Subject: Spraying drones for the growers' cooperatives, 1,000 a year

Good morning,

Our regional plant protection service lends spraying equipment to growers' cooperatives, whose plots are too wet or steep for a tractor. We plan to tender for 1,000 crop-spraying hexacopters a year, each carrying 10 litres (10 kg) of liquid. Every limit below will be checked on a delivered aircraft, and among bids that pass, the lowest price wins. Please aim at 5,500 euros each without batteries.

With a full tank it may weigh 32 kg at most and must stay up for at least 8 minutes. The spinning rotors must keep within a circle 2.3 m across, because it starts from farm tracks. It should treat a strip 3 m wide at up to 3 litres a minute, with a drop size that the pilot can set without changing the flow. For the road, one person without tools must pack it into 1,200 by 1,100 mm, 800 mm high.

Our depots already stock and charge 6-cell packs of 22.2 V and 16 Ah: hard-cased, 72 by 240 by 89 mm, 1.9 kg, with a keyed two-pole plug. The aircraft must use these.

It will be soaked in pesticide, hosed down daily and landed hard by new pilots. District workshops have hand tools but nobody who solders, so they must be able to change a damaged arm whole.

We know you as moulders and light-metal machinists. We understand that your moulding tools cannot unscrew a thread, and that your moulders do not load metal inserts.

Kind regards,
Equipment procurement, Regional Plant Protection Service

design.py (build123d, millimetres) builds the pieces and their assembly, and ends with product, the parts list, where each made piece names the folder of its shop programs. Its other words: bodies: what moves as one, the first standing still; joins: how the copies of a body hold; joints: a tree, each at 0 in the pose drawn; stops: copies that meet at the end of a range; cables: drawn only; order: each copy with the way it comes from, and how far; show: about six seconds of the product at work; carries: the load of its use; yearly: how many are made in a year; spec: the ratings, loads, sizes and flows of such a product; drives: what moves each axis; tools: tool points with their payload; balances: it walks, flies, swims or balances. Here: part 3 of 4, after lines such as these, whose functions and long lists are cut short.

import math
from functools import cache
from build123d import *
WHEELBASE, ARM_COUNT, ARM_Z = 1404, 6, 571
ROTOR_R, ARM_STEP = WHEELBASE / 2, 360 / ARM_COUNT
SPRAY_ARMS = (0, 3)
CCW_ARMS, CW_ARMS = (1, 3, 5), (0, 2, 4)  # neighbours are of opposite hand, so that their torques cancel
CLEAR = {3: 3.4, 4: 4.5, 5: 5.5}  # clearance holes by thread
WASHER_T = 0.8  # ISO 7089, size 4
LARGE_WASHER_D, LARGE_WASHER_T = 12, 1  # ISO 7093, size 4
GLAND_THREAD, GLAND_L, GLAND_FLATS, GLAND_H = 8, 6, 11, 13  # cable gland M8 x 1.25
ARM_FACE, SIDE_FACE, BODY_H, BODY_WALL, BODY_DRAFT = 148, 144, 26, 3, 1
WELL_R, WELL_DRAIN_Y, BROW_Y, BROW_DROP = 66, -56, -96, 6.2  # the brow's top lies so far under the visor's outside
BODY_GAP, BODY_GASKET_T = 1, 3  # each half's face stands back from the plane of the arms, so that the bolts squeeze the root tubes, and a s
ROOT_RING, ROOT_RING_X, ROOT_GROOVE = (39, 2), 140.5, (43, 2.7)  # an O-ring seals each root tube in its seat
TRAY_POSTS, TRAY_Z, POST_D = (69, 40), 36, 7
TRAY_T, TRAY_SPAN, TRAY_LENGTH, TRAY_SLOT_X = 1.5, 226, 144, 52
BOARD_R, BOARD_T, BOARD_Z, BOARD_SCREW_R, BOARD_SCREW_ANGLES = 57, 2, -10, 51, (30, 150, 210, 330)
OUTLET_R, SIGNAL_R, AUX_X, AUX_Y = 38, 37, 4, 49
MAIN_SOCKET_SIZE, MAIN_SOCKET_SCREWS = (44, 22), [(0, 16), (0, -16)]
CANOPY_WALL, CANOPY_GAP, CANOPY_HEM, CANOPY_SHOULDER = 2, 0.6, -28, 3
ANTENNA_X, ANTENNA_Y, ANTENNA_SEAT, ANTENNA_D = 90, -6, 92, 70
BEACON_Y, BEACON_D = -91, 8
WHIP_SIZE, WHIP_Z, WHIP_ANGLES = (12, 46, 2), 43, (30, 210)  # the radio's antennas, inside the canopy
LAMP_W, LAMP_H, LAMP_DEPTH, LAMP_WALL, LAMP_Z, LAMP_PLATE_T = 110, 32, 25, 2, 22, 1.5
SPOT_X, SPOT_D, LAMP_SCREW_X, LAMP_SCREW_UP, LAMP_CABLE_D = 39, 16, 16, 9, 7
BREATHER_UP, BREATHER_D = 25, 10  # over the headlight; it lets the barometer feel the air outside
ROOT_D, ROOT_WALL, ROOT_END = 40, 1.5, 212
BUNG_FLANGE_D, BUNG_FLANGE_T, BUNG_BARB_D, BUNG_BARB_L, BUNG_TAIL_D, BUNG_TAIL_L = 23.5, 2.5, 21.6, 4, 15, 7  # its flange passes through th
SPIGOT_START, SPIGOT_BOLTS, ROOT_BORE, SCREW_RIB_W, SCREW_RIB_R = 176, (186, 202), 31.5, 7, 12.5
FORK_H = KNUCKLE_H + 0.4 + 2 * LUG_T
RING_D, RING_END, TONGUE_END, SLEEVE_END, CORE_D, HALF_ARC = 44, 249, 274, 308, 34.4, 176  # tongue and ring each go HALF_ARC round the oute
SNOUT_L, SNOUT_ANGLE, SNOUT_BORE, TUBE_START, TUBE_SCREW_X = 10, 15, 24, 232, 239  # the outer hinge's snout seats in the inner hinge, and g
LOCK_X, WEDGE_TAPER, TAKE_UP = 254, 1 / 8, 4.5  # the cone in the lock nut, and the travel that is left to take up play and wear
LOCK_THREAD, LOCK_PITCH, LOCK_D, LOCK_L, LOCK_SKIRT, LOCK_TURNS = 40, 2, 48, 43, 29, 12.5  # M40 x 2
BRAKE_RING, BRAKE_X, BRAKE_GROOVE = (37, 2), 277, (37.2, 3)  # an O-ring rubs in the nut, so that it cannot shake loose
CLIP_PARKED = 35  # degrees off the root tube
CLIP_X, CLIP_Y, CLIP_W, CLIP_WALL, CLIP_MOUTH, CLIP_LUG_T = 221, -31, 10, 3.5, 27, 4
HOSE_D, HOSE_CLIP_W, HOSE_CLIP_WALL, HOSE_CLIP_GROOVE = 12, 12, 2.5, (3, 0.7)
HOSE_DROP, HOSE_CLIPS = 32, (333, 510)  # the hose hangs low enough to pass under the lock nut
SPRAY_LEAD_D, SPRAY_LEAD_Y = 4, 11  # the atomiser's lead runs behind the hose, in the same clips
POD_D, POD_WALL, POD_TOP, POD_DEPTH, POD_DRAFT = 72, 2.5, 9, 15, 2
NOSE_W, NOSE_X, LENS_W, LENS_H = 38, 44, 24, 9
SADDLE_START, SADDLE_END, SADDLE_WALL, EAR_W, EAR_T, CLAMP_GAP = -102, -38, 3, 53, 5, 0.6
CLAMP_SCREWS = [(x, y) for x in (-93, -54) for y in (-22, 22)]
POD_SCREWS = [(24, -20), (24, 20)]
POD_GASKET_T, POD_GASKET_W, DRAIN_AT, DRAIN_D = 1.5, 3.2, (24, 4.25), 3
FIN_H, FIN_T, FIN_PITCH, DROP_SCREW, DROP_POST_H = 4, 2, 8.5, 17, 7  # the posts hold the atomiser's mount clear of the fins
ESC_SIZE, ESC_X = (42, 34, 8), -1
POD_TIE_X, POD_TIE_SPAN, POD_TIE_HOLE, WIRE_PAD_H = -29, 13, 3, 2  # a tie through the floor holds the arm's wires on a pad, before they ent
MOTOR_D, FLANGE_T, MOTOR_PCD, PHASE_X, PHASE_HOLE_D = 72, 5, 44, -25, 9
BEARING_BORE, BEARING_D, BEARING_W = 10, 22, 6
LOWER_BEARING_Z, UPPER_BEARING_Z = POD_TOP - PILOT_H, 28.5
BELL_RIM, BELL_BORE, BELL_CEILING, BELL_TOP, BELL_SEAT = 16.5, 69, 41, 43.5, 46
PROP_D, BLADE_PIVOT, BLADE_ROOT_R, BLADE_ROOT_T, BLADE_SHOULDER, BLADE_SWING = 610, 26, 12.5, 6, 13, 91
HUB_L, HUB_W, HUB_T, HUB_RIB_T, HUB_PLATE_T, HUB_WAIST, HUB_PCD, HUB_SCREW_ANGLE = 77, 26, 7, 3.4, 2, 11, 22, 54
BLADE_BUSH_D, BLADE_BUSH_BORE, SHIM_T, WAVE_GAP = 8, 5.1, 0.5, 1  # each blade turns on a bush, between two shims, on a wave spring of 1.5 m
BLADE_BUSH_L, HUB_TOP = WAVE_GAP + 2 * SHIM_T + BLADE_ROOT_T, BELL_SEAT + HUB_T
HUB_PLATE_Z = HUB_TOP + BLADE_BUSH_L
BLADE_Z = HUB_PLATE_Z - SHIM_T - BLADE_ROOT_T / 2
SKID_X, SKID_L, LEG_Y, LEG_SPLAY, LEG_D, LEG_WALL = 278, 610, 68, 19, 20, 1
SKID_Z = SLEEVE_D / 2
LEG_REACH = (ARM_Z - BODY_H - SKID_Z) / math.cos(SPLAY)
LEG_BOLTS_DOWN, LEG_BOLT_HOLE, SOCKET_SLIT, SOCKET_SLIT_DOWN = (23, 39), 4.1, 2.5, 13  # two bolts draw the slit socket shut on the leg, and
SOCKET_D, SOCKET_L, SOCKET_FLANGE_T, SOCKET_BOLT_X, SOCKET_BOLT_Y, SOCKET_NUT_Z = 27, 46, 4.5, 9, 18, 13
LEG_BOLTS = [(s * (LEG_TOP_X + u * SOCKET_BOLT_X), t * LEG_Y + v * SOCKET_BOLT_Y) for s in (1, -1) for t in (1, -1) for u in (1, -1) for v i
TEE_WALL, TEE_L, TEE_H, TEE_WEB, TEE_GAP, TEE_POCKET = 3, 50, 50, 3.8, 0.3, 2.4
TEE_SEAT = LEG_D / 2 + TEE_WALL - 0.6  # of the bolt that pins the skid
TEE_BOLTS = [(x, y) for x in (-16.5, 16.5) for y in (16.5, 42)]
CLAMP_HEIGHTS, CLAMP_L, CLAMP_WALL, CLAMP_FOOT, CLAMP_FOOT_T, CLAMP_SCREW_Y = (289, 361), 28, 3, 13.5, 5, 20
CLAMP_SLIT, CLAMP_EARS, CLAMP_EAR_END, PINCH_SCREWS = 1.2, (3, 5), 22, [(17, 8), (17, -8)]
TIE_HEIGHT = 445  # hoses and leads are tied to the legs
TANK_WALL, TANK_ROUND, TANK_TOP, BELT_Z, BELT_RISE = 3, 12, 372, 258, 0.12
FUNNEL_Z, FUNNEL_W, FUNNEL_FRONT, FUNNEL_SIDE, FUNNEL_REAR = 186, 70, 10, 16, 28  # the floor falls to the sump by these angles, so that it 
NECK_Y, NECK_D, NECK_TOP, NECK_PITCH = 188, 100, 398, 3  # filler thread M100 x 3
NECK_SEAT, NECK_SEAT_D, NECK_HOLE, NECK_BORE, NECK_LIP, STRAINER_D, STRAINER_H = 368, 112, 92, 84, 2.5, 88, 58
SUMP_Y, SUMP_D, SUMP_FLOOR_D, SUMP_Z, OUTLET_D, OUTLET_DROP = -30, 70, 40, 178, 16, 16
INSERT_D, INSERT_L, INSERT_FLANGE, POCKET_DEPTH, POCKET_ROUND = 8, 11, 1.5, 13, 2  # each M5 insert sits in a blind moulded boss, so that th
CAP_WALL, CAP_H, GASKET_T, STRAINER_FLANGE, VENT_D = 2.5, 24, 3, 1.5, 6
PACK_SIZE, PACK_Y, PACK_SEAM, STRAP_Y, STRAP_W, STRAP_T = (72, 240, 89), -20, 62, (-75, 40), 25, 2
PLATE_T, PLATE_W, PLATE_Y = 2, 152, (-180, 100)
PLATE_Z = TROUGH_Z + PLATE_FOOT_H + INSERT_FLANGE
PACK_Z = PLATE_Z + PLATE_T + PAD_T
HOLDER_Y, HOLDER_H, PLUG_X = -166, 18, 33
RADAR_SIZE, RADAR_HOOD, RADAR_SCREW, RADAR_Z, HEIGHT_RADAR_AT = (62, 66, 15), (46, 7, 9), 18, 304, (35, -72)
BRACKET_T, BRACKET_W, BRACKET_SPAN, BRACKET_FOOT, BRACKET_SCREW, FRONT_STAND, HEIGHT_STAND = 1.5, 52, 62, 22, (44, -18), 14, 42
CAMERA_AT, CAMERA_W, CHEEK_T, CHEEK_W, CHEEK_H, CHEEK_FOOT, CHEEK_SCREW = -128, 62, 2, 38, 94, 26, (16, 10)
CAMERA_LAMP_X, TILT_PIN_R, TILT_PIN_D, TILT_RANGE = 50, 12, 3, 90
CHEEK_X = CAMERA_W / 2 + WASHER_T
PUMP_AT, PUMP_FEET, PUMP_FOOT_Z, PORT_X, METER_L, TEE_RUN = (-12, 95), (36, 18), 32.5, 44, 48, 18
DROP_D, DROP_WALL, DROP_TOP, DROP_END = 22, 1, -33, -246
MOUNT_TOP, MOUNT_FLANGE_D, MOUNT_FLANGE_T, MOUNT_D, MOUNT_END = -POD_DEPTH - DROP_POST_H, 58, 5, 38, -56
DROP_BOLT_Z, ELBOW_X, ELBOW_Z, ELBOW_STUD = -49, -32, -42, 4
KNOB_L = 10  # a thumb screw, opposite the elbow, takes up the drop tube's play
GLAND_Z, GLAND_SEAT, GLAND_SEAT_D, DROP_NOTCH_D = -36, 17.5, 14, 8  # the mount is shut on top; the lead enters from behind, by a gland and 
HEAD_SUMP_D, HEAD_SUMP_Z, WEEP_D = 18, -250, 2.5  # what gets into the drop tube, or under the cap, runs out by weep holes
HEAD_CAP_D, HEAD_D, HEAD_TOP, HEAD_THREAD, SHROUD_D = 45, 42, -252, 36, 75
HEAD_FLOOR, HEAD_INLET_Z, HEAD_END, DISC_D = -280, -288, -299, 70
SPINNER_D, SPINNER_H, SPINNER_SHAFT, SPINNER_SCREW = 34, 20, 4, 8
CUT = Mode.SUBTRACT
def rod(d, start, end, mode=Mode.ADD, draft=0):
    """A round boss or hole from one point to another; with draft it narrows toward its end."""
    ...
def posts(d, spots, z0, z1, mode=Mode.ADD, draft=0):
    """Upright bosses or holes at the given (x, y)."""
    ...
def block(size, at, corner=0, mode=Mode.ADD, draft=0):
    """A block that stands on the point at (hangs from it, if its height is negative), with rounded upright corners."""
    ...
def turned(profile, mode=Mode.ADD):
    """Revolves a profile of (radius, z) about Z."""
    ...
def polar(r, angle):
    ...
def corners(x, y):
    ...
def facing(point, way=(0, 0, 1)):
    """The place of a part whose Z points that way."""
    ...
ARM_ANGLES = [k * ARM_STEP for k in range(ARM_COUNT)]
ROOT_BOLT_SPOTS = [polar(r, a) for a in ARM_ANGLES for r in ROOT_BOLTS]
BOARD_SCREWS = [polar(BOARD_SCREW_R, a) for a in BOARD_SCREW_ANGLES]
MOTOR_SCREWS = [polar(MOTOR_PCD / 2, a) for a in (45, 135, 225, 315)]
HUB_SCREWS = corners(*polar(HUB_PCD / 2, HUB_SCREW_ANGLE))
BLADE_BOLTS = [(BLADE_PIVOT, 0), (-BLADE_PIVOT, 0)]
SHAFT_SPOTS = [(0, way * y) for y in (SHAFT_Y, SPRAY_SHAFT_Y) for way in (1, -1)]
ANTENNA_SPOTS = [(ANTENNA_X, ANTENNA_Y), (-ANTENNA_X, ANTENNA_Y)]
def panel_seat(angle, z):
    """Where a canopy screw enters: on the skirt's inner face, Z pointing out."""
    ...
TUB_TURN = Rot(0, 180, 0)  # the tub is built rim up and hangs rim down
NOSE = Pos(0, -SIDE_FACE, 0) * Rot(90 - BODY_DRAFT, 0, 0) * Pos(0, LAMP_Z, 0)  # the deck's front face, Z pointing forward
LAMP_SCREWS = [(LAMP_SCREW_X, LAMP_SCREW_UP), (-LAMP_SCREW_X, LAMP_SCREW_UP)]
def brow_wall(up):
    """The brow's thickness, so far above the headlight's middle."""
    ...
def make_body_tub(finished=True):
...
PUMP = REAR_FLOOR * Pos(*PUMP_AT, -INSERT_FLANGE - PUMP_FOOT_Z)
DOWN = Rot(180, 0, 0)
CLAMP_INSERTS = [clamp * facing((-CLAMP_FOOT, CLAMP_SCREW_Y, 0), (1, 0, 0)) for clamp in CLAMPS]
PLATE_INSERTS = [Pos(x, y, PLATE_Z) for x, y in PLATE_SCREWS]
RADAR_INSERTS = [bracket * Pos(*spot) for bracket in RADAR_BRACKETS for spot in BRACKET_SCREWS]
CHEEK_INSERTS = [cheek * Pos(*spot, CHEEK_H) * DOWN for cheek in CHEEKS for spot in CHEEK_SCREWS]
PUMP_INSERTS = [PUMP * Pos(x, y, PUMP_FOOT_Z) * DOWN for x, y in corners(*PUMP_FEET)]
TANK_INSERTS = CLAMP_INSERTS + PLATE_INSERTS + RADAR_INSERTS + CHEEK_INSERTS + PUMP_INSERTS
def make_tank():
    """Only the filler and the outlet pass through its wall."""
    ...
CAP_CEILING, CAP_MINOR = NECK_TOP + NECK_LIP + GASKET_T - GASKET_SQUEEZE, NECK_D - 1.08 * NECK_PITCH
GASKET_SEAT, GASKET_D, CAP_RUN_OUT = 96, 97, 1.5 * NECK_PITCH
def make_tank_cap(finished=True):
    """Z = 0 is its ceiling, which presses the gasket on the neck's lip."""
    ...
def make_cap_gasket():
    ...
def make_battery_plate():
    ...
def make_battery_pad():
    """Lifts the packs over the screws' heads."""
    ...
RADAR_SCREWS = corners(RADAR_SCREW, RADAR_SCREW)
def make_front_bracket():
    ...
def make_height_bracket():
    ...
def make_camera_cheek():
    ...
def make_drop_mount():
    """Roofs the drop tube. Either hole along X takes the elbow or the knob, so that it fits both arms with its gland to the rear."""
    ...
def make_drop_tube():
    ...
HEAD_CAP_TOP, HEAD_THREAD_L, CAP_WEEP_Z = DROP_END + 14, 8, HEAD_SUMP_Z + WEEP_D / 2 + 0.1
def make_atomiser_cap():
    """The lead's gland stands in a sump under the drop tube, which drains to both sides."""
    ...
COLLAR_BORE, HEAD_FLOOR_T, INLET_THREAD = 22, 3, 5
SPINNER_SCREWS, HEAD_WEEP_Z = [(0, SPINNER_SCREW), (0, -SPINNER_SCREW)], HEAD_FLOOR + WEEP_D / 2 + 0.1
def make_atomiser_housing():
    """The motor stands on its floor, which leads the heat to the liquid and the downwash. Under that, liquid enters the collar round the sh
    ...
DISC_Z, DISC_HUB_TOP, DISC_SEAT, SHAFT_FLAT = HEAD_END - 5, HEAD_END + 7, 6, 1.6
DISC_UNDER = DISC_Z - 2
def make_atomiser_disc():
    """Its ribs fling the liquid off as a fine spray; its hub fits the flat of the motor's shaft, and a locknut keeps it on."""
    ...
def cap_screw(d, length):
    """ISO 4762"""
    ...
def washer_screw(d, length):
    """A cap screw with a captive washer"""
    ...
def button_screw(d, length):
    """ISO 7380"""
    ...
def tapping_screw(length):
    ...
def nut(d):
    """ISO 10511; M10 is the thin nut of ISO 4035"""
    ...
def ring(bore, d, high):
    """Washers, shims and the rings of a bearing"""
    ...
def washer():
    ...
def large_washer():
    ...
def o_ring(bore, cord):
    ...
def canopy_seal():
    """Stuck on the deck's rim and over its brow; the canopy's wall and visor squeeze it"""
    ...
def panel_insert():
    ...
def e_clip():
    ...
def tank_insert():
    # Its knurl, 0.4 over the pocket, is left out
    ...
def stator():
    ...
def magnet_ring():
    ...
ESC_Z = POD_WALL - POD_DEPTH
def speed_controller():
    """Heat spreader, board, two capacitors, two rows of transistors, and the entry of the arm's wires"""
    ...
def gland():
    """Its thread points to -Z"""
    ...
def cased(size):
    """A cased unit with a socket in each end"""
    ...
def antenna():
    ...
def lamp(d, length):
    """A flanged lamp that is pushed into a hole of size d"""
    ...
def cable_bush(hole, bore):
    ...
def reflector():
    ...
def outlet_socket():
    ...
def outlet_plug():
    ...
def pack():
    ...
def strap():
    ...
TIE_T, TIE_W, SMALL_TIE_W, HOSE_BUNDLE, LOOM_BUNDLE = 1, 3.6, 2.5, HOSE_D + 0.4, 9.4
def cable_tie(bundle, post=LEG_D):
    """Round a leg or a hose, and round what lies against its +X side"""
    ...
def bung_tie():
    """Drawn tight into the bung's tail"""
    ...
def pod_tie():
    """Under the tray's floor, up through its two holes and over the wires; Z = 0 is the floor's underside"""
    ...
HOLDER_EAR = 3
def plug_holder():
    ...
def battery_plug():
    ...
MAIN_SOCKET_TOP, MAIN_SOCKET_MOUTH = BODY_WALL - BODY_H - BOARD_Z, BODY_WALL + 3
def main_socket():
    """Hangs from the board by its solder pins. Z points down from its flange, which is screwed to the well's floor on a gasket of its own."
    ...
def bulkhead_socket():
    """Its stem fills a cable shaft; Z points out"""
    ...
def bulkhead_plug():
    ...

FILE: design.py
@cache
def whip():
    """A flat antenna on self-adhesive tape"""
    with BuildPart() as strip:
        block(WHIP_SIZE, (0, 0, 0), 1)
    return strip.part


@cache
def radar():
    wide, high, deep = RADAR_SIZE
    with BuildPart() as case:
        block((wide, high, deep - 2), (0, 0, 0), 4)
        block((wide - 8, high - 8, 2), (0, 0, deep - 2), 3, draft=20)
        block((RADAR_HOOD[0], 2 * RADAR_HOOD[1], RADAR_HOOD[2]), (0, high / 2, 0), 2)
        posts(3, RADAR_SCREWS, 0, 7, CUT)
    return case.part


CAMERA_FRONT, CAMERA_LAMP_Z = -34, -10


@cache
def camera():
    with BuildPart() as case:
        block((CAMERA_W, 44, 40), (0, -2, -22))
        fillet(edges().filter_by(Axis.X), 7)
        block((2 * CAMERA_LAMP_X, 9, 10), (0, CAMERA_FRONT + 9, CAMERA_LAMP_Z - 5))
        rod(30, (0, -15, CAMERA_LAMP_Z + 2), (0, CAMERA_FRONT, CAMERA_LAMP_Z + 2))
        rod(18, (0, CAMERA_FRONT, CAMERA_LAMP_Z + 2), (0, CAMERA_FRONT + 2, CAMERA_LAMP_Z + 2), CUT, draft=45)
        for way in (1, -1):
            rod(20, (way * CAMERA_LAMP_X, -8, CAMERA_LAMP_Z), (way * CAMERA_LAMP_X, CAMERA_FRONT + 4, CAMERA_LAMP_Z))
            rod(4, (way * CAMERA_W / 2, 0, 0), (way * (CAMERA_W / 2 - 10), 0, 0), CUT)
        pin = polar(TILT_PIN_R, 90 - TILT_RANGE / 2 - FUNNEL_FRONT)
        rod(TILT_PIN_D, (0, *pin), (CHEEK_X + CHEEK_T + 1, *pin))
    return case.part


@cache
def camera_lamp():
    with BuildPart() as bezel:
        turned([(0, 0), (10, 0), (10, 3), (9, 4), (5, 4), (3, 1), (0, 1)])
    return bezel.part


PUMP_END, STEM_L, PORT_D = 84, 14, 19


@cache
def pump():
    with BuildPart() as case:
        block((54, 44, 52), (0, 0, -26), 6)
        block((40, 40, 6), (0, 0, PUMP_FOOT_Z - 8))
        block((2 * PUMP_FEET[0] + 16, 2 * PUMP_FEET[1] + 16, 3), (0, 0, PUMP_FOOT_Z - 3), 5)
        rod(50, (0, 20, 0), (0, PUMP_END, 0))
        rod(PORT_D, (-PORT_X, 0, 0), (PORT_X, 0, 0))
        rod(8, (-PORT_X, 0, 0), (PORT_X, 0, 0), CUT)
        for way in (1, -1):
            rod(HOSE_D, (way * PORT_X, 0, 0), (way * (PORT_X - STEM_L), 0, 0), CUT)
        rod(30.6, (0, 26, 0), (0, PUMP_END - 12, 0), CUT)
        rod(8.06, (0, 12, 0), (0, PUMP_END, 0), CUT)
        posts(CLEAR[5], corners(*PUMP_FEET), PUMP_FOOT_Z - 3, PUMP_FOOT_Z, CUT)
    return case.part


@cache
def pump_rotor():
    with BuildPart() as rotor:
        rod(30, (0, 26.1, 0), (0, PUMP_END - 12.1, 0))
        rod(8, (0, 12.1, 0), (0, PUMP_END - 0.5, 0))
    return rotor.part


@cache
def flow_meter():
    """Its stem (+X) is pushed into the pump's outlet"""
    with BuildPart() as meter:
        rod(PORT_D, (0, 0, 0), (-METER_L, 0, 0))
        rod(HOSE_D, (0, 0, 0), (STEM_L, 0, 0))
        rod(32, (-18, 0, -13), (-18, 0, 13))
        rod(8, (STEM_L, 0, 0), (-METER_L, 0, 0), CUT)
        rod(HOSE_D, (-METER_L, 0, 0), (STEM_L - METER_L, 0, 0), CUT)
    return meter.part


def push_in(end, d=HOSE_D, mode=Mode.ADD):
    """One branch of a push-in fitting, from the origin to end; cut, it is the branch's bore."""
    if mode == CUT:
        rod(2 * d / 3, (0, 0, 0), end, CUT)
        rod(d + 0.2, end, Vector(end) - Vector(end).normalized() * 8, CUT)
    else:
        rod(d + 6, (0, 0, 0), end)

@cache
def hose_tee():
    with BuildPart() as tee:
        rod(HOSE_D, (0, 0, 0), (TEE_RUN + STEM_L, 0, 0))
        rod(PORT_D, (-TEE_RUN, 0, 0), (TEE_RUN, 0, 0))
        push_in((0, TEE_RUN + 4, 0))
        push_in((0, TEE_RUN + 4, 0), mode=CUT)
        push_in((-TEE_RUN, 0, 0), mode=CUT)
        rod(8, (0, 0, 0), (TEE_RUN + STEM_L, 0, 0), CUT)
    return tee.part


OUTLET_REACH, DRAIN_THREAD, DRAIN_SEAT = 24, 12, -16


@cache
def tank_outlet():
    with BuildPart() as elbow:
        turned([(0, DRAIN_SEAT), (10, DRAIN_SEAT), (10, OUTLET_DROP - 3), (15, OUTLET_DROP - 3), (15, OUTLET_DROP),
                (OUTLET_D / 2, OUTLET_DROP), (OUTLET_D / 2, OUTLET_DROP + TANK_WALL), (0, OUTLET_DROP + TANK_WALL)])
        push_in((OUTLET_REACH, 0, 0))
        push_in((OUTLET_REACH, 0, 0), mode=CUT)
        rod(10, (0, 0, DRAIN_SEAT), (0, 0, OUTLET_DROP + TANK_WALL), CUT)
        rod(DRAIN_THREAD, (0, 0, DRAIN_SEAT), (0, 0, DRAIN_SEAT + 10), CUT)
    return elbow.part


@cache
def thumb_screw(d, length, head_d, head_h):
    with BuildPart() as screw:
        turned([(0, -length), (0.39 * d, -length), (d / 2, 0.12 * d - length), (d / 2, 0), (head_d / 2, 0), (head_d / 2, head_h - 1), (head_d / 2 - 1, head_h), (0, head_h)])
        with PolarLocations(head_d / 2 + 0.6, 10):
            rod(3, (0, 0, 1), (0, 0, head_h), CUT)
    return screw.part


DROP_HOSE_D, ELBOW_REACH = 6, 22  # the hose that joins the two elbows, beside the drop tube
STUD_L, INLET_L = (MOUNT_D - DROP_D) / 2 - 0.2, (HEAD_D - COLLAR_BORE) / 2


@cache
def reducing_elbow():
    """12 to 6 mm; it swivels on the M4 stud (+X) that holds it"""
    stud = -ELBOW_X - MOUNT_D / 2
    with BuildPart() as elbow:
        rod(HOSE_D + 6, (-ELBOW_REACH, 0, 0), (8, 0, 0))
        rod(10, (0, 0, 0), (stud, 0, 0))
        rod(ELBOW_STUD, (0, 0, 0), (stud + STUD_L, 0, 0))
        push_in((0, 0, -ELBOW_REACH - 6), DROP_HOSE_D)
        push_in((-ELBOW_REACH, 0, 0), mode=CUT)
        push_in((0, 0, -ELBOW_REACH - 6), DROP_HOSE_D, CUT)
    return elbow.part


INLET_RISE = 34


@cache
def inlet_elbow():
    """6 mm, swivelling on an M5 nipple (+X), with a drip valve"""
    neck = -ELBOW_X - HEAD_D / 2
    with BuildPart() as elbow:
        rod(9, (0, 0, 0), (neck, 0, 0))
        rod(INLET_THREAD, (0, 0, 0), (neck + INLET_L, 0, 0))
        rod(DROP_HOSE_D + 6, (0, 0, -5), (0, 0, INLET_RISE))
        push_in((0, 0, INLET_RISE), DROP_HOSE_D, CUT)
        rod(2.5, (0, 0, 0), (neck + INLET_L, 0, 0), CUT)
    return elbow.part


@cache
def spinner_case():
    with BuildPart() as case:
        rod(SPINNER_D, (0, 0, 0), (0, 0, SPINNER_H))
        rod(10.4, (0, 0, 3), (0, 0, SPINNER_H - 3), CUT)
        rod(SPINNER_SHAFT + 0.04, (0, 0, 0), (0, 0, SPINNER_H - 1), CUT)
        posts(3, SPINNER_SCREWS, 0, 6, CUT)
    return case.part


SPINNER_SHOULDER, SPINNER_TIP = DISC_HUB_TOP - DISC_SEAT - HEAD_FLOOR, DISC_UNDER - 5 - HEAD_FLOOR


@cache
def spinner_rotor():
    with BuildPart() as rotor:
        rod(SPINNER_SHAFT, (0, 0, SPINNER_SHOULDER), (0, 0, SPINNER_H - 1.1))
        rod(10, (0, 0, 3.05), (0, 0, SPINNER_H - 3.05))
        block((2, 6, DISC_SEAT), (SHAFT_FLAT + 1, 0, SPINNER_SHOULDER), mode=CUT)
        rod(3, (0, 0, SPINNER_SHOULDER), (0, 0, SPINNER_TIP))
    return rotor.part


@cache
def filler_neck():
    """Its flange is spun onto the tank's seat; the strainer hangs inside the lip that the cap's gasket seals on"""
    flange, spigot, lip, high = NECK_SEAT_D / 2 - 1, NECK_HOLE / 2 - 0.1, GASKET_SEAT / 2 - 0.5, NECK_TOP - NECK_SEAT
    with BuildPart() as neck:
        turned([(NECK_BORE / 2, -TANK_WALL), (spigot, -TANK_WALL), (spigot, 0), (flange, 0), (flange, 3), (NECK_D / 2, 5), (NECK_D / 2, high), (lip, high), (lip, high + NECK_LIP),
                (STRAINER_D / 2, high + NECK_LIP), (STRAINER_D / 2, high), (NECK_BORE / 2, high)])
    return neck.part


@cache
def strainer():
    r, rim = NECK_BORE / 2 - 0.3, STRAINER_D / 2 - 0.3
    with BuildPart() as basket:
        turned([(0, -STRAINER_H), (r - 6, -STRAINER_H), (r, 0), (rim, 0), (rim, STRAINER_FLANGE), (r - 1, STRAINER_FLANGE), (r - 7, 1 - STRAINER_H), (0, 1 - STRAINER_H)])
        with PolarLocations(22, 8):
            rod(14, (0, 0, -STRAINER_H), (0, 0, 1 - STRAINER_H), CUT)
    return basket.part


@cache
def vent(wall, d=14):
    with BuildPart() as valve:
        turned([(0.8, -4), (VENT_D / 2 - 0.5, -4), (VENT_D / 2 + 0.7, -0.6), (VENT_D / 2 + 0.7, 0), (VENT_D / 2, 0), (VENT_D / 2, wall), (d / 2, wall), (d / 2, wall + 3), (0.8, wall + 4)])
    return valve.part


# Places


def on(frames, *spots):
    """Each spot (a point or a place) on each frame."""
    return [frame * (spot if isinstance(spot, Location) else Pos(*spot)) for frame in frames for spot in spots]


def level(spots, z, turn=Pos()):
    return [Pos(x, y, z) * turn for x, y in spots]


BODY = Pos(0, 0, ARM_Z)
ARMS = [BODY * Rot(0, 0, angle) for angle in ARM_ANGLES]
PODS = on(ARMS, (ROTOR_R, 0, 0))
HUBS = on(PODS, Rot(0, 0, 90))  # the blades stand square to their arms
BLADES = on(HUBS, *[Rot(0, 0, turn) * Pos(BLADE_PIVOT, 0, BLADE_Z) for turn in (0, 180)])
SPRAYS = [PODS[k] for k in SPRAY_ARMS]
DROPS = [Pos(pod.position) for pod in SPRAYS]  # not turned with their arms: both leads run on the rear side
HOSE_CLIP_PLACES = [BODY * Plane.YZ.offset(side * x).location for side in (1, -1) for x in HOSE_CLIPS]
OUTWARD = Rot(0, 90, 0)
SOCKETS = on(LEGS, (0, 0, LEG_REACH))
TEES = on(LEGS, Plane((0, 0, 0), x_dir=(0, 1, 0), z_dir=(1, 0, 0)).location)
SKID_ENDS = [facing((x, way * SKID_L / 2, SKID_Z), (0, way, 0)) for x in (SKID_X, -SKID_X) for way in (1, -1)]
BOARD = BODY * Pos(0, 0, BOARD_Z)
OUTLETS = [BOARD * Rot(0, 0, angle) * Pos(OUTLET_R, 0, BOARD_T) for angle in ARM_ANGLES]
TRAY = BODY * Pos(0, 0, TRAY_Z + TRAY_T)
CONTROLLER, POWER_MODULE, RECEIVER, CAN_HUB, POSITIONER = (72, 48, 20), (54, 36, 14), (52, 38, 14), (38, 56, 14), (40, 58, 18)
FORE_AFT, ABEAM = 49, 91
HEADLIGHT = BODY * NOSE * Pos(0, 0, LAMP_PLATE_T)
REFLECTORS = [HEADLIGHT * Pos(0, LAMP_H / 2, 0) * Rot(LAMP_DRAFT - 90, 0, 0) * Pos(0, -14, 0), BODY * TUB_TURN * Pos(0, -SIDE_FACE, 0) * Rot(90 - BODY_DRAFT, 0, 0) * Pos(0, 19, 0)]
ANTENNAS = on([BODY], *level(ANTENNA_SPOTS, ANTENNA_SEAT))
CAP = Pos(0, NECK_Y, CAP_CEILING)
HOLDER = Pos(0, HOLDER_Y, PLATE_Z + PLATE_T)
RADARS = [bracket * Pos(0, 0, stand) for bracket, stand in zip(RADAR_BRACKETS, (FRONT_STAND, HEIGHT_STAND))]
CAMERA = Pos(CAMERA_PIVOT.position)
METER = PUMP * Pos(-PORT_X, 0, 0)
HOSE_TEE = METER * Pos(-METER_L - TEE_RUN, 0, 0)
TANK_OUTLET = Pos(0, SUMP_Y, SUMP_Z - OUTLET_DROP)
ROOT_WASHER_TOP, SOCKET_UNDER = BODY_H + LARGE_WASHER_T, -BODY_H - SOCKET_FLANGE_T
LEG_BOLT_SEATS, LEG_NUT_SEATS = ([socket * facing((0, way * side * socket_flat(down), -down), (0, way * side, 0)) for socket, side in zip(SOCKETS, (-1, 1, -1, 1)) for down in LEG_BOLTS_DOWN]
                                 for way in (1, -1))
PINCH_SEATS = on(CLAMPS, *[facing((x, EAR_FRONT, z), (0, -1, 0)) for x, z in PINCH_SCREWS])
HINGE_BOLT_SEATS = [Pos(x, 0, 0) * turn * Pos(0, 0, ROOT_D / 2) for turn in (Pos(), DOWN) for x in SPIGOT_BOLTS]
WELL_FLOOR = BODY * Pos(0, 0, BODY_WALL - BODY_H) * DOWN
MAIN_PLUG = WELL_FLOOR * Pos(0, 0, MAIN_SOCKET_MOUTH)
BULKHEADS, SPRAY_SOCKETS = (on([BODY], *level(spots, -BODY_H, DOWN)) for spots in (SHAFT_SPOTS[:2], SHAFT_SPOTS[2:]))
WHIPS = [BODY * panel_seat(angle, WHIP_Z) * DOWN for angle in WHIP_ANGLES]
BREATHER = BODY * NOSE * Pos(0, BREATHER_UP, -brow_wall(BREATHER_UP))
MOUNT_GLANDS, CAP_GLANDS = on(DROPS, facing((0, GLAND_SEAT, GLAND_Z), (0, 1, 0))), on(SPRAYS, (0, 0, HEAD_SUMP_Z))
BATTERY_PLUGS = on([HOLDER], (-PLUG_X, 0, HOLDER_H), (PLUG_X, 0, HOLDER_H))
HOSE_TIES = [LEGS[i] * Pos(0, 0, TIE_HEIGHT) * Rot(0, 0, turn) for i, turn in ((1, 150), (2, -150))]
LOOM_TIES = [LEGS[i] * Pos(0, 0, TIE_HEIGHT - 35) * Rot(0, 0, turn) for i, turn in ((3, -90), (2, -40))]
LEAD_TIES = [BODY * Plane((side * 176, 12, -47), x_dir=(-side * 0.4, 1, 0.5), z_dir=(side, 0.4, 0)).location for side in (1, -1)]
BEARING_LEVELS = [(0, 0, UPPER_BEARING_Z), (0, 0, LOWER_BEARING_Z)]

if __name__ == "__main__":
    assembly = Compound(children=[
        BODY * TUB_TURN * make_body_tub(),  # Body tub-1
        BODY * make_body_deck(),  # Body deck-1
        *[at * make_body_gasket() for at in on(ARMS, Rot(0, 0, ARM_STEP / 2) * Pos(0, 0, -BODY_GAP))],  # Body gasket
        BREATHER * vent(brow_wall(BREATHER_UP), BREATHER_D),  # Breather-1
        BODY * make_canopy(),  # Canopy-1
        BODY * canopy_seal(),  # Canopy seal-1
        *[at * whip() for at in WHIPS],  # Radio antenna
        *[at * cap_screw(4, 60) for at in on([BODY], *level(ROOT_BOLT_SPOTS, ROOT_WASHER_TOP))],  # Root bolt
        *[at * large_washer() for at in on([BODY], *level(ROOT_BOLT_SPOTS, BODY_H), *level(ROOT_BOLT_SPOTS, -BODY_H, DOWN))],  # Root washer
        *[at * nut(4) for at in on([BODY], *level(ROOT_BOLT_SPOTS, -ROOT_WASHER_TOP, DOWN))],  # Root locknut
        *[BODY * at * panel_insert() for at in PANEL_SEATS],  # Canopy insert
        *[BODY * at * Pos(0, 0, CANOPY_WALL) * button_screw(3, 6) for at in PANEL_SEATS],  # Canopy screw
        *[at * antenna() for at in ANTENNAS],  # Antenna
        *[at * nut(10) for at in on(ANTENNAS, Pos(0, 0, -CANOPY_WALL) * DOWN)],  # Antenna nut
        BODY * BEACON * lamp(BEACON_D, 9),  # Status lamp-1
        BODY * NOSE * make_lamp_plate(),  # Lamp plate-1
        HEADLIGHT * make_lamp_housing(),  # Lamp housing-1
        *[at * lamp(SPOT_D, 14) for at in on([HEADLIGHT], *level([(SPOT_X, 0), (-SPOT_X, 0)], LAMP_DEPTH))],  # Spot lamp
        *[at * tapping_screw(13) for at in on([BODY * NOSE], *level(LAMP_SCREWS, -brow_wall(LAMP_SCREW_UP), DOWN))],  # Lamp screw
        *[at * reflector() for at in REFLECTORS],  # Reflector
        *[at * cable_bush(PHASE_HOLE_D, 6.6) for at in on(PODS, (PHASE_X, 0, FLANGE_TOP))],  # Cable bush
        *[at * bulkhead_socket() for at in BULKHEADS],  # Bulkhead socket
        *[at * bulkhead_plug() for at in BULKHEADS],  # Sensor plug
        *[at * bulkhead_socket() for at in SPRAY_SOCKETS],  # Atomiser socket
        *[at * bulkhead_plug() for at in SPRAY_SOCKETS],  # Atomiser plug
        WELL_FLOOR * Pos(0, -WELL_DRAIN_Y) * vent(BODY_WALL),  # Drain valve-1
        WELL_FLOOR * main_socket(),  # Main socket-1
        *[at * cap_screw(3, 8) for at in on([WELL_FLOOR], *level(MAIN_SOCKET_SCREWS, BODY_WALL))],  # Main socket screw
        MAIN_PLUG * battery_plug(),  # Main plug-1
        BOARD * make_power_board(),  # Power board-1
        *[at * tapping_screw(9.5) for at in on([BOARD], *level(BOARD_SCREWS, BOARD_T))],  # Board screw
        *[at * outlet_socket() for at in OUTLETS],  # Power socket
        *[at * outlet_plug() for at in OUTLETS],  # Power plug
        BODY * Pos(0, 0, TRAY_Z) * make_avionics_tray(),  # Avionics tray-1
        *[at * tapping_screw(9.5) for at in on([TRAY], *corners(*TRAY_POSTS))],  # Tray screw
        TRAY * cased(CONTROLLER),  # Flight controller-1
        TRAY * Pos(0, FORE_AFT) * cased(POWER_MODULE),  # Power module-1
        TRAY * Pos(0, -FORE_AFT) * cased(RECEIVER),  # Receiver-1
        TRAY * Pos(-ABEAM, 0) * cased(CAN_HUB),  # CAN hub-1
        TRAY * Pos(ABEAM, 0) * cased(POSITIONER),  # Positioning unit-1

        *[at * make_root_tube() for at in ARMS],  # Root tube
        *[at * o_ring(*ROOT_RING) for at in on(ARMS, Pos(ROOT_RING_X, 0, 0) * OUTWARD)],  # Root seal
        *[at * make_root_collar() for at in on(ARMS, Pos(ARM_FACE, 0, 0) * OUTWARD)],  # Root collar
        *[at * make_inner_hinge() for at in ARMS],  # Inner hinge
        *[at * make_root_bung() for at in ARMS],  # Root bung
        *[at * bung_tie() for at in on(ARMS, Pos(BUNG_TAIL + BUNG_TAIL_L / 2, 0, 0) * OUTWARD)],  # Bung tie
        *[at * button_screw(4, 8) for at in on(ARMS, *HINGE_BOLT_SEATS)],  # Hinge bolt
        *[at * make_arm_clip() for at in on(ARMS, Pos(CLIP_X, CLIP_Y) * Rot(0, 0, CLIP_PARKED) * Rot(90, 0, 0))],  # Arm clip
        *[at * button_screw(4, 20) for at in on(ARMS, (CLIP_X, CLIP_Y, CLIP_FORK_H / 2))],  # Clip bolt
        *[at * nut(4) for at in on(ARMS, Pos(CLIP_X, CLIP_Y, -CLIP_FORK_H / 2) * DOWN)],  # Clip locknut
        *[at * make_fold_pin() for at in on(ARMS, (*FOLD_AXIS, FORK_H / 2))],  # Fold pin
        *[at * e_clip() for at in on(ARMS, Pos(*FOLD_AXIS, FORK_H / 2 + GROOVE_END + 0.025) * Rot(0, 0, -90))],  # Pin clip
        *[at * make_outer_hinge() for at in ARMS],  # Outer hinge
        *[at * make_lock_nut() for at in on(ARMS, Pos(LOCK_X, 0, 0) * OUTWARD)],  # Lock nut
        *[at * o_ring(*BRAKE_RING) for at in on(ARMS, Pos(BRAKE_X, 0, 0) * OUTWARD)],  # Nut brake
        *[at * make_arm_tube() for at in ARMS],  # Arm tube
        *[at * button_screw(4, 8) for at in on(ARMS, facing((TUBE_SCREW_X, TUBE_SCREW_SEAT, 0), (0, 1, 0)))],  # Tube screw
        *[at * make_hose_clip() for at in HOSE_CLIP_PLACES],  # Hose clip

        *[at * make_pod_top() for at in PODS],  # Pod top
        *[at * DOWN * make_pod_tray() for at in PODS],  # Pod tray
        *[at * make_pod_lens() for at in on(PODS, DOWN * Plane((NOSE_X - POD_WALL - 0.9, 0, CLAMP_GAP + LENS_H / 2), x_dir=(0, 1, 0), z_dir=(1, 0, 0)).location)],  # Pod lens
        *[at * make_pod_gasket() for at in on(PODS, (0, 0, -POD_GASKET_T / 2))],  # Pod gasket
        *[at * speed_controller() for at in on(PODS, (ESC_X, 0, ESC_Z))],  # Speed controller
        *[at * pod_tie() for at in on(PODS, (POD_TIE_X, 0, -POD_DEPTH))],  # Pod tie
        *[at * cap_screw(3, 10) for at in on(PODS, *level(CLAMP_SCREWS, EAR_T))],  # Clamp screw
        *[at * cap_screw(3, 20) for at in on(PODS, *level(POD_SCREWS, -POD_DEPTH, DOWN))],  # Pod screw
        *[at * cap_screw(3, 8) for at in on(PODS, *level(MOTOR_SCREWS, POD_TOP - 3, DOWN))],  # Motor screw
        *[at * make_motor_base() for at in PODS],  # Motor base
        *[at * ring(14.4, BEARING_D, BEARING_W) for at in on(PODS, *BEARING_LEVELS)],  # Bearing outer ring
        *[at * ring(BEARING_BORE, 13.8, BEARING_W) for at in on(PODS, *BEARING_LEVELS)],  # Bearing inner ring
        *[at * make_bearing_spacer() for at in on(PODS, (0, 0, LOWER_BEARING_Z + BEARING_W))],  # Bearing spacer
        *[at * make_inner_spacer() for at in on(PODS, (0, 0, LOWER_BEARING_Z + BEARING_W))],  # Inner spacer
        *[at * stator() for at in PODS],  # Stator
        *[at * magnet_ring() for at in HUBS],  # Magnet ring
        *[at * make_motor_bell() for at in HUBS],  # Motor bell
        *[at * make_motor_shaft() for at in HUBS],  # Motor shaft
        *[at * large_washer() for at in on(HUBS, (0, 0, LOWER_BEARING_Z - LARGE_WASHER_T))],  # Thrust washer
        *[at * button_screw(4, 8) for at in on(HUBS, Pos(0, 0, LOWER_BEARING_Z - 1) * DOWN)],  # Shaft screw
        *[at * make_prop_hub() for at in on(HUBS, (0, 0, BELL_SEAT))],  # Prop hub
        *[at * cap_screw(3, 12) for at in on(HUBS, *level(HUB_SCREWS, HUB_TOP))],  # Hub screw
        *[at * make_hub_plate() for at in on(HUBS, (0, 0, HUB_PLATE_Z))],  # Hub plate
        *[at * make_blade_bush() for at in on(HUBS, *level(BLADE_BOLTS, HUB_TOP))],  # Blade bush
        *[at * ring(8.3, 15, WAVE_GAP) for at in on(HUBS, *level(BLADE_BOLTS, HUB_TOP))],  # Wave washer
        *[at * ring(8.2, 16, SHIM_T) for at in on(BLADES, (0, 0, -BLADE_ROOT_T / 2 - SHIM_T), (0, 0, BLADE_ROOT_T / 2))],  # Blade shim
        *[at * button_screw(5, 16) for at in on(HUBS, *level(BLADE_BOLTS, HUB_PLATE_Z + HUB_PLATE_T))],  # Blade bolt
        *[BLADES[2 * k + j] * make_blade_ccw() for k in CCW_ARMS for j in (0, 1)],  # Blade CCW
        *[BLADES[2 * k + j] * make_blade_cw() for k in CW_ARMS for j in (0, 1)],  # Blade CW

        *[at * make_leg_socket() for at in SOCKETS],  # Leg socket
        *[at * washer_screw(4, 25) for at in on([BODY], *level(LEG_BOLTS, SOCKET_UNDER, DOWN))],  # Socket bolt
        *[at * nut(4) for at in on([BODY], *level(LEG_BOLTS, -SOCKET_NUT_Z))],  # Socket locknut
        *[at * make_leg() for at in LEGS],  # Leg
        *[at * button_screw(4, 35) for at in LEG_BOLT_SEATS],  # Leg bolt
        *[at * nut(4) for at in LEG_NUT_SEATS],  # Leg locknut
        *[at * cable_tie(HOSE_BUNDLE) for at in HOSE_TIES],  # Hose tie
        *[at * cable_tie(LOOM_BUNDLE) for at in LOOM_TIES],  # Loom tie
        *[at * cable_tie(SPRAY_LEAD_D, HOSE_D) for at in LEAD_TIES],  # Lead tie
        *[at * make_tee_half() for at in on(TEES, Pos(), Rot(0, 180, 0))],  # Tee half
        *[at * cap_screw(3, 14) for at in on(TEES, *level(TEE_BOLTS, TEE_WEB))],  # Tee bolt
        *[at * nut(3) for at in on(TEES, *level(TEE_BOLTS, -TEE_WEB, DOWN))],  # Tee locknut
        *[at * make_skid() for at in on(LEGS[::2], Pos(0, LEG_Y, 0) * Rot(90, 0, 0))],  # Skid
        *[at * cap_screw(3, 30) for at in on(TEES, (0, 0, TEE_SEAT))],  # Skid bolt
        *[at * nut(3) for at in on(TEES, Pos(0, 0, -TEE_SEAT) * DOWN)],  # Skid locknut
        *[at * make_skid_sleeve() for at in SKID_ENDS],  # Skid sleeve
        *[at * make_skid_plug() for at in SKID_ENDS],  # Skid plug
        *[at * make_tank_clamp() for at in CLAMPS],  # Tank clamp
        *[at * cap_screw(3, 10) for at in PINCH_SEATS],  # Pinch screw
        *[at * cap_screw(5, 16) for at in on(CLAMP_INSERTS, (0, 0, CLAMP_FOOT_T))],  # Tank screw

        Pos() * make_tank(),  # Tank-1
        *[at * tank_insert() for at in TANK_INSERTS],  # Tank insert
        Pos(0, NECK_Y, NECK_SEAT) * filler_neck(),  # Filler neck-1
        Pos(0, NECK_Y, NECK_TOP) * strainer(),  # Strainer-1
        CAP * make_tank_cap(),  # Tank cap-1
        CAP * Pos(0, 0, -GASKET_T) * make_cap_gasket(),  # Cap gasket-1
        CAP * vent(CAP_WALL),  # Vent valve-1
        TANK_OUTLET * tank_outlet(),  # Tank outlet-1
        TANK_OUTLET * Pos(0, 0, DRAIN_SEAT) * DOWN * thumb_screw(DRAIN_THREAD, 8, 22, 8),  # Drain plug-1
        PUMP * pump(),  # Pump-1
        PUMP * pump_rotor(),  # Pump rotor-1
        *[at * button_screw(5, 10) for at in on(PUMP_INSERTS, (0, 0, 3))],  # Pump screw
        METER * flow_meter(),  # Flow meter-1
        HOSE_TEE * hose_tee(),  # Hose tee-1
        Pos(0, 0, PLATE_Z) * make_battery_plate(),  # Battery plate-1

        Pos(0, PACK_Y, PLATE_Z + PLATE_T) * make_battery_pad(),  # Battery pad-1
        HOLDER * plug_holder(),  # Plug holder-1
        *[at * button_screw(5, 12) for at in on(PLATE_INSERTS[:2], (0, 0, PLATE_T + HOLDER_EAR))],  # Holder screw
        *[at * button_screw(5, 10) for at in on(PLATE_INSERTS[2:], (0, 0, PLATE_T))],  # Plate screw
        *[Pos(way * PACK_SIZE[0] / 2, PACK_Y, PACK_Z) * pack() for way in (1, -1)],  # Battery pack
        *[Pos(0, y, PLATE_Z) * strap() for y in STRAP_Y],  # Battery strap
        *[at * battery_plug() for at in BATTERY_PLUGS],  # Battery plug
        RADAR_BRACKETS[0] * make_front_bracket(),  # Front bracket-1
        RADAR_BRACKETS[1] * make_height_bracket(),  # Height bracket-1
        *[at * button_screw(5, 10) for at in on(RADAR_INSERTS, (0, 0, BRACKET_T))],  # Bracket screw
        *[at * radar() for at in RADARS],  # Radar
        *[at * button_screw(3, 6) for at in on(RADARS, *level(RADAR_SCREWS, -BRACKET_T, DOWN))],  # Radar screw
        *[at * make_camera_cheek() for at in CHEEKS],  # Camera cheek
        *[at * button_screw(5, 10) for at in on(CHEEK_INSERTS, (0, 0, CHEEK_T))],  # Cheek screw
        CAMERA * camera(),  # Camera-1
        *[CAMERA * facing((way * CAMERA_LAMP_X, CAMERA_FRONT + 4, CAMERA_LAMP_Z), (0, -1, 0)) * camera_lamp() for way in (1, -1)],  # Camera lamp
        *[at * washer() for at in on(CHEEKS, Pos(-WASHER_T, 0, 0) * OUTWARD)],  # Tilt washer
        *[at * button_screw(4, 10) for at in on(CHEEKS, Pos(CHEEK_T, 0, 0) * OUTWARD)],  # Tilt screw

        *[at * make_drop_mount() for at in DROPS],  # Drop mount
        *[at * cap_screw(3, 12) for at in on(SPRAYS, *level(corners(DROP_SCREW, DROP_SCREW), MOUNT_TOP - MOUNT_FLANGE_T, DOWN))],  # Mount screw
        *[at * make_drop_tube() for at in DROPS],  # Drop tube
        *[at * button_screw(4, 10) for at in on(SPRAYS, *[facing((0, way * MOUNT_D / 2, DROP_BOLT_Z), (0, way, 0)) for way in (1, -1)])],  # Drop screw
        *[at * thumb_screw(4, KNOB_L, 16, 8) for at in on(SPRAYS, Pos(DROP_D / 2 + KNOB_L, 0, ELBOW_Z) * OUTWARD)],  # Drop knob
        *[at * gland() for at in MOUNT_GLANDS],  # Mount gland
        *[at * reducing_elbow() for at in on(SPRAYS, (ELBOW_X, 0, ELBOW_Z))],  # Hose elbow
        *[at * make_atomiser_cap() for at in SPRAYS],  # Atomiser cap
        *[at * gland() for at in CAP_GLANDS],  # Cap gland
        *[at * make_atomiser_housing() for at in SPRAYS],  # Atomiser housing
        *[at * inlet_elbow() for at in on(SPRAYS, (ELBOW_X, 0, HEAD_INLET_Z))],  # Inlet elbow
        *[at * spinner_case() for at in on(SPRAYS, (0, 0, HEAD_FLOOR))],  # Atomiser motor
        *[at * spinner_rotor() for at in on(SPRAYS, (0, 0, HEAD_FLOOR))],  # Atomiser rotor
        *[at * cap_screw(3, 8) for at in on(SPRAYS, *level(SPINNER_SCREWS, HEAD_FLOOR - HEAD_FLOOR_T, DOWN))],  # Atomiser screw
        *[at * make_atomiser_disc() for at in SPRAYS],  # Atomiser disc
        *[at * nut(3) for at in on(SPRAYS, Pos(0, 0, DISC_UNDER) * DOWN)],  # Disc locknut
    ])


def made(material, finish, **more):
    return {"material": material, "finish": finish, **more}


def unit(name, grams, finish="black plastic", **more):
    return {"bought": name, "grams": grams, "finish": finish, **more}


def thread(male, d, pitch, start, end):
    return {"male": male, "d": d, "pitch": pitch, "from": list(start), "to": list(end)}


NYLON, ALUMINIUM, SPRINGY, SHEET, DIE_CAST, ACETAL = "PA6-GF30", "aluminium 6061-T6", "aluminium 7075-T6", "aluminium 5052-H32", "aluminium A380", "acetal (POM)"
BLACK, ANODISED, CARBON, CASTING = "#1e1e20 plastic", "#26272a anodised", "#55565a paint", "#2b2d30 paint"
MADE = {
    "Body tub": made(NYLON, BLACK), "Body deck": made(NYLON, BLACK), "Canopy": made("ASA", "#36363a plastic"),
    "Lamp plate": made("ABS", BLACK), "Lamp housing": made("ASA", BLACK), "Power board": made("FR4", "green plastic"), "Avionics tray": made(SHEET, ANODISED),
    "Root tube": made(ALUMINIUM, ANODISED), "Root collar": made("rubber EPDM", "black rubber"), "Inner hinge": made(NYLON, BLACK),
    "Outer hinge": made(NYLON, BLACK, threads=[thread(True, LOCK_THREAD, LOCK_PITCH, (SLEEVE_END, 0, 0), (BRAKE_GROOVE_X[1], 0, 0))]),
    "Lock nut": made(NYLON, BLACK, threads=[thread(False, LOCK_THREAD, LOCK_PITCH, (0, 0, LOCK_L), (0, 0, LOCK_SKIRT))]),
    "Arm clip": made(NYLON, BLACK), "Fold pin": made("stainless steel 303", "stainless steel"), "Arm tube": made(ALUMINIUM, CARBON), "Hose clip": made("rubber EPDM", "black rubber"),
    "Pod top": made(DIE_CAST, CASTING), "Pod tray": made(DIE_CAST, CASTING), "Pod lens": made("PC", "#5fae8e plastic"), "Pod gasket": made("rubber EPDM", "black rubber"),
    "Motor base": made(ALUMINIUM, ANODISED), "Bearing spacer": made(ALUMINIUM, "aluminium"), "Motor bell": made(ALUMINIUM, ANODISED), "Motor shaft": made("stainless steel 303", "stainless steel"),
    "Prop hub": made(DIE_CAST, CASTING), "Hub plate": made(ALUMINIUM, ANODISED), "Blade CCW": made(NYLON, "#77787a plastic"), "Blade CW": made(NYLON, "#77787a plastic"),
    "Leg socket": made(NYLON, BLACK), "Leg": made(SPRINGY, "#3c3d40 paint"), "Tee half": made(NYLON, BLACK), "Skid": made(SPRINGY, "#3c3d40 paint"),
    "Skid sleeve": made("foam", "black rubber"), "Skid plug": made("TPE", "#9a9a9c plastic"), "Tank clamp": made("aluminium 6063-T6", ANODISED),
    "Tank": made("HDPE", "white plastic"),
    "Tank cap": made("PP", BLACK, threads=[thread(False, NECK_D, NECK_PITCH, (0, 0, CAP_WALL - CAP_H), (0, 0, -CAP_RUN_OUT))]),
    "Cap gasket": made("foam", "black rubber"), "Battery plate": made(SHEET, ANODISED), "Battery pad": made("rubber EPDM", "black rubber"),
    "Front bracket": made(SHEET, ANODISED), "Height bracket": made(SHEET, ANODISED), "Camera cheek": made(SHEET, ANODISED),
    "Drop mount": made(ACETAL, "#d8d8d8 plastic"), "Drop tube": made(ALUMINIUM, "#3c3d40 paint"),
    "Atomiser cap": made(ALUMINIUM, "aluminium", threads=[thread(True, HEAD_THREAD, 1, (0, 0, HEAD_TOP - HEAD_THREAD_L + 1), (0, 0, HEAD_TOP - 2))]),
    "Atomiser housing": made(ALUMINIUM, "#4a4b4e anodised", threads=[thread(False, HEAD_THREAD, 1, (0, 0, HEAD_TOP), (0, 0, HEAD_TOP - HEAD_THREAD_L - 1))]),
    "Atomiser disc": made(ACETAL, "#4a4b4e plastic"),
    "Blade bush": made("stainless steel 303", "stainless steel"), "Body gasket": made("foam", "black rubber"),
    "Inner spacer": made(ALUMINIUM, "aluminium"), "Root bung": made("rubber EPDM", "black rubber"),
}
STANDARD = {
    "ISO4762 M3x8": ["Motor screw", "Atomiser screw", "Main socket screw"], "ISO4762 M3x10": ["Clamp screw", "Pinch screw"], "ISO4762 M3x12": ["Hub screw", "Mount screw"], "ISO4762 M3x14": ["Tee bolt"],
    "ISO4762 M3x20": ["Pod screw"], "ISO4762 M3x30": ["Skid bolt"], "ISO4762 M4x60": ["Root bolt"], "ISO4762 M5x16": ["Tank screw"],
    "ISO7380 M3x6": ["Canopy screw", "Radar screw"], "ISO7380 M4x8": ["Shaft screw", "Hinge bolt", "Tube screw"], "ISO7380 M4x10": ["Tilt screw", "Drop screw"],
    "ISO7380 M4x20": ["Clip bolt"], "ISO7380 M4x35": ["Leg bolt"],
    "ISO7380 M5x10": ["Pump screw", "Plate screw", "Bracket screw", "Cheek screw"], "ISO7380 M5x12": ["Holder screw"], "ISO7380 M5x16": ["Blade bolt"],
    "TAPPING 2.9x9.5": ["Board screw", "Tray screw"], "TAPPING 2.9x13": ["Lamp screw"], "INSERT M3x4": ["Canopy insert"],
    "ISO10511 M3": ["Tee locknut", "Skid locknut", "Disc locknut"], "ISO10511 M4": ["Root locknut", "Clip locknut", "Socket locknut", "Leg locknut"], "ISO4035 M10x0.75": ["Antenna nut"],
    "NYLON M4": ["Tilt washer"], "ORING 37x2": ["Nut brake"], "ORING 39x2": ["Root seal"], "DIN6799 6": ["Pin clip"], "BEARING 6900": ["Bearing outer ring", "Bearing inner ring"],
}
MOTOR, SPINNER = "frameless outrunner motor 6218, 24 slots, 28 poles, 150 rpm/V, 44 V 2000 W", "sealed brushless atomiser motor with driver, 44 V 120 W"
POWER_PLUG = "keyed two-pole anti-spark plug, 250 A, 400 A peak"
DIAPHRAGM_PUMP, CAMERA_UNIT = "diaphragm pump with brushless motor, driver and check valves, 5 L/min, 44 V 60 W", "FPV camera with two lamps, 12 V 5 W"
BOUGHT = {
    "Stator": unit(MOTOR, 215, "copper"), "Magnet ring": unit(MOTOR, 75, "steel"),
    **{name: unit("large washer ISO 7093, size 4", 1, "stainless steel") for name in ("Thrust washer", "Root washer")},
    "Blade shim": unit("PTFE shim washer 8.2 x 16 x 0.5", 0.2, "white plastic", material="PTFE"),
    "Wave washer": unit("single-wave spring washer 8.3 x 15 x 0.4, free height 1.5, 50 N at 1", 0.4, "stainless steel", material="stainless spring steel 301"),
    "Socket bolt": unit("cap screw M4 x 25 with captive washer", 3.8, "stainless steel", threads=[thread(True, 4, 0.7, (0, 0, WASHER_T - 25), (0, 0, -5))]),
    "Drop knob": unit("knurled thumb screw M4 x 10", 3, threads=[thread(True, 4, 0.7, (0, 0, -KNOB_L), (0, 0, 0))]),
    "Canopy seal": unit("self-adhesive closed-cell EPDM sponge strip 5 x 5.5", 4, "black rubber", material="foam"),
    **{name: unit("cable tie 3.6 x 140", 0.5, material="PA6") for name in ("Hose tie", "Loom tie", "Lead tie")},
    **{name: unit("cable tie 2.5 x 100", 0.2, material="PA6") for name in ("Bung tie", "Pod tie")},
    "Speed controller": unit("potted speed controller 12S 80 A, with navigation LED", 38, "#1d4a32 plastic"),
    "Atomiser socket": unit("keyed 3-pole bulkhead socket with leads, IP67, 12 A", 6), "Atomiser plug": unit("keyed 3-pole field-wireable plug with cord grip, IP67, 12 A", 8),
    "Power socket": unit("XT60PW-F socket, 60 A", 5, "yellow plastic"), "Power plug": unit("XT60 plug, 60 A", 4, "yellow plastic"),
    "Main socket": unit("keyed two-pole panel socket with gasket and solder pins, 250 A, 400 A peak", 45, threads=[thread(False, 3, 0.5, (*spot, 0), (*spot, -6)) for spot in MAIN_SOCKET_SCREWS]),
    "Main plug": unit(POWER_PLUG, 30), "Bulkhead socket": unit("keyed 12-pole bulkhead socket with leads, IP67, 5 A", 6), "Sensor plug": unit("keyed 12-pole plug, IP67, 5 A", 8),
    "Drain valve": unit("one-way drain valve", 1, "black rubber", material="silicone"), "Radio antenna": unit("self-adhesive 2.4 GHz antenna", 2),
    "Flight controller": unit("flight controller with two inertial units and barometer, 5 V 5 W", 85), "Power module": unit("power module, 44 V to 5 V and 12 V, 60 W, fused", 40),
    "Receiver": unit("2.4 GHz air unit, control receiver and video transmitter, 12 V 5 W", 25, "#3a3d44 plastic"),
    "CAN hub": unit("CAN hub and power distribution module, 12 V 1 W", 35), "Positioning unit": unit("RTK positioning receiver, 12 V 2 W", 60),
    "Antenna": unit("GNSS puck antenna", 40, "#3a3a3d plastic", threads=[thread(True, ANTENNA_THREAD, 0.75, (0, 0, 0), (0, 0, -10))]),
    "Status lamp": unit("status LED lamp 5 V 0.2 W", 2), "Spot lamp": unit("LED spot lamp 12 V 3 W", 10, "#c8c8c8 plastic"), "Reflector": unit("self-adhesive reflector 46 x 10", 1, "#e0e0e0 plastic"),
    "Cable bush": unit("rubber cable grommet for a 9 mm hole", 0.5, "black rubber", material="rubber"),
    **{name: unit("cable gland M8 x 1.25 for 3 to 5 mm, with sealing ring, IP68", 2, material="PA6", threads=[thread(True, GLAND_THREAD, 1.25, (0, 0, -GLAND_L), (0, 0, 0))])
       for name in ("Mount gland", "Cap gland")},
    "Breather": unit("snap-in membrane breather for a 6 mm hole, IP67", 1, "#b8b9bc plastic", material="TPE"),
    "Tank insert": unit("flanged knurled heat-set insert M5, 8.4 x 11", 4.3, "brass", material="brass C360", threads=[thread(False, 5, 0.8, (0, 0, 0), (0, 0, -INSERT_FLANGE - INSERT_L))]),
    "Filler neck": unit("spin-weld filler neck M100 x 3", 80, "white plastic", material="HDPE", threads=[thread(True, NECK_D, NECK_PITCH, (0, 0, NECK_TOP - NECK_SEAT), (0, 0, 6))]),
    "Strainer": unit("filler strainer basket 84 mm", 15, "white plastic", material="PP"), "Vent valve": unit("tank vent valve", 1, "black rubber", material="silicone"),
    "Tank outlet": unit("spin-weld tank outlet with swivel elbow and drain port, push-in 12 mm", 14, material="HDPE",
                        threads=[thread(False, DRAIN_THREAD, 1.5, (0, 0, DRAIN_SEAT), (0, 0, DRAIN_SEAT + 10))]),
    "Drain plug": unit("knurled drain plug M12 x 1.5 with sealing lip", 4, material="PP", threads=[thread(True, DRAIN_THREAD, 1.5, (0, 0, -8), (0, 0, 0))]),
    "Pump": unit(DIAPHRAGM_PUMP, 270), "Pump rotor": unit(DIAPHRAGM_PUMP, 70, "stainless steel"),
    "Flow meter": unit("turbine flow meter 5 V, push-in 12 mm", 35), "Hose tee": unit("push-in stem tee 12 mm", 18),
    "Hose elbow": unit("push-in reducing elbow 12 to 6 mm, with stud", 14, threads=[thread(True, ELBOW_STUD, 0.7, (-ELBOW_X - MOUNT_D / 2, 0, 0), (STUD_L - ELBOW_X - MOUNT_D / 2, 0, 0))]),
    "Inlet elbow": unit("push-in elbow 6 mm to M5, with drip valve", 9, threads=[thread(True, INLET_THREAD, 0.8, (-ELBOW_X - HEAD_D / 2, 0, 0), (INLET_L - ELBOW_X - HEAD_D / 2, 0, 0))]),
    "Atomiser motor": unit(SPINNER, 50, "steel", threads=[thread(False, 3, 0.5, (*spot, 0), (*spot, 6)) for spot in SPINNER_SCREWS]),
    "Atomiser rotor": unit(SPINNER, 15, "stainless steel", threads=[thread(True, 3, 0.5, (0, 0, SPINNER_TIP), (0, 0, SPINNER_SHOULDER))]),
    "Battery pack": unit("hard-cased lithium-polymer battery 6S 22.2 V 16 Ah 25C, with protection and thermistor", 1900, "#2e3034 plastic"),
    "Battery strap": unit("hook-and-loop battery strap 25 mm", 12, "black fabric", material="fabric"),
    "Plug holder": unit("series socket block for two keyed two-pole plugs, 400 A peak, with a slow 250 A fuse", 90), "Battery plug": unit(POWER_PLUG, 30),
    "Radar": unit("24 GHz radar sensor, CAN, 12 V 2 W", 75, "#6d6e72 plastic", threads=[thread(False, 3, 0.5, (*spot, 0), (*spot, 7)) for spot in RADAR_SCREWS]),
    "Camera": unit(CAMERA_UNIT, 70, threads=[thread(False, 4, 0.7, (way * CAMERA_W / 2, 0, 0), (way * (CAMERA_W / 2 - 10), 0, 0)) for way in (1, -1)]),
    "Camera lamp": unit(CAMERA_UNIT, 3, "chrome"),
}
PIECES = {
    **{name: {"folder": name.lower().replace(" ", "_"), **piece} for name, piece in MADE.items()},
    **{name: {"bought": size, **({"finish": "stainless steel"} if size.startswith(("ISO", "TAPPING", "DIN")) else {})} for size, names in STANDARD.items() for name in names},
    **BOUGHT,
}

# What moves as one


def each(name, k=0, per=1):
    """The copies of a piece that belong to its k-th set."""
    return [f"{name}-{k * per + i + 1}" for i in range(per)]


def one(name, k=0):
    return f"{name}-{k + 1}"


def spot(frame, point=(0, 0, 0)):
    return [round(v, 3) for v in (frame * Pos(*point)).position]


def aim(frame, way):
    return [round(v, 6) for v in ((frame * Pos(*way)).position - frame.position).normalized()]


def blades(k):
    return each("Blade CCW", CCW_ARMS.index(k), 2) if k in CCW_ARMS else each("Blade CW", CW_ARMS.index(k), 2)


def gather(counts, k):
    return [copy for name, per in counts.items() for copy in each(name, k, per)]


SIX, UP, UNDER = range(ARM_COUNT), (0, 0, 1), (0, 0, -1)
ON_ARM = {"Outer hinge": 1, "Nut brake": 1, "Arm tube": 1, "Tube screw": 1, "Cable bush": 1, "Pod top": 1, "Pod tray": 1, "Pod lens": 1, "Pod gasket": 1, "Speed controller": 1,
          "Pod tie": 1, "Clamp screw": 4, "Pod screw": 2, "Motor screw": 4, "Motor base": 1, "Bearing outer ring": 2, "Bearing spacer": 1, "Stator": 1}
ON_ROTOR = {"Bearing inner ring": 2, "Inner spacer": 1, "Magnet ring": 1, "Motor bell": 1, "Motor shaft": 1, "Thrust washer": 1, "Shaft screw": 1, "Prop hub": 1, "Hub screw": 4, "Hub plate": 1,
            "Blade bush": 2, "Wave washer": 2, "Blade shim": 4, "Blade bolt": 2}
ON_SPRAY_ARM = {"Hose clip": 2, "Drop mount": 1, "Mount screw": 4, "Drop tube": 1, "Drop screw": 2, "Drop knob": 1, "Mount gland": 1, "Hose elbow": 1,
                "Atomiser cap": 1, "Atomiser housing": 1, "Inlet elbow": 1, "Cap gland": 1, "Atomiser motor": 1, "Atomiser screw": 2}
BODIES = {"frame": ["Body tub-1"], "pump rotor": ["Pump rotor-1"], "camera": ["Camera-1", *each("Camera lamp", 0, 2), *each("Tilt screw", 0, 2)], "cap": ["Tank cap-1", "Cap gasket-1", "Vent valve-1"]}
for k in SIX:
    BODIES |= {f"arm {k + 1}": gather(ON_ARM, k), f"nut {k + 1}": each("Lock nut", k), f"clip {k + 1}": each("Arm clip", k), f"rotor {k + 1}": gather(ON_ROTOR, k),
               f"blade {k + 1}a": blades(k)[:1], f"blade {k + 1}b": blades(k)[1:]}
for i, k in enumerate(SPRAY_ARMS):
    BODIES[f"arm {k + 1}"] += gather(ON_SPRAY_ARM, i)
    BODIES[f"disc {i + 1}"] = [one("Atomiser rotor", i), one("Atomiser disc", i), one("Disc locknut", i)]

JOINS = [
    *[[one("Canopy insert", i), "Body deck-1" if i < 4 else "Body tub-1", "press"] for i in range(len(PANEL_SEATS))],  # melted in
    ["Status lamp-1", "Canopy-1", "glue"], *[[lamp_copy, "Lamp housing-1", "glue"] for lamp_copy in each("Spot lamp", 0, 2)],  # bedded in sealant
    *[[socket, "Body tub-1", "glue"] for socket in each("Bulkhead socket", 0, 2) + each("Atomiser socket", 0, 2)], ["Drain valve-1", "Body tub-1", "snap"], ["Breather-1", "Body deck-1", "snap"],
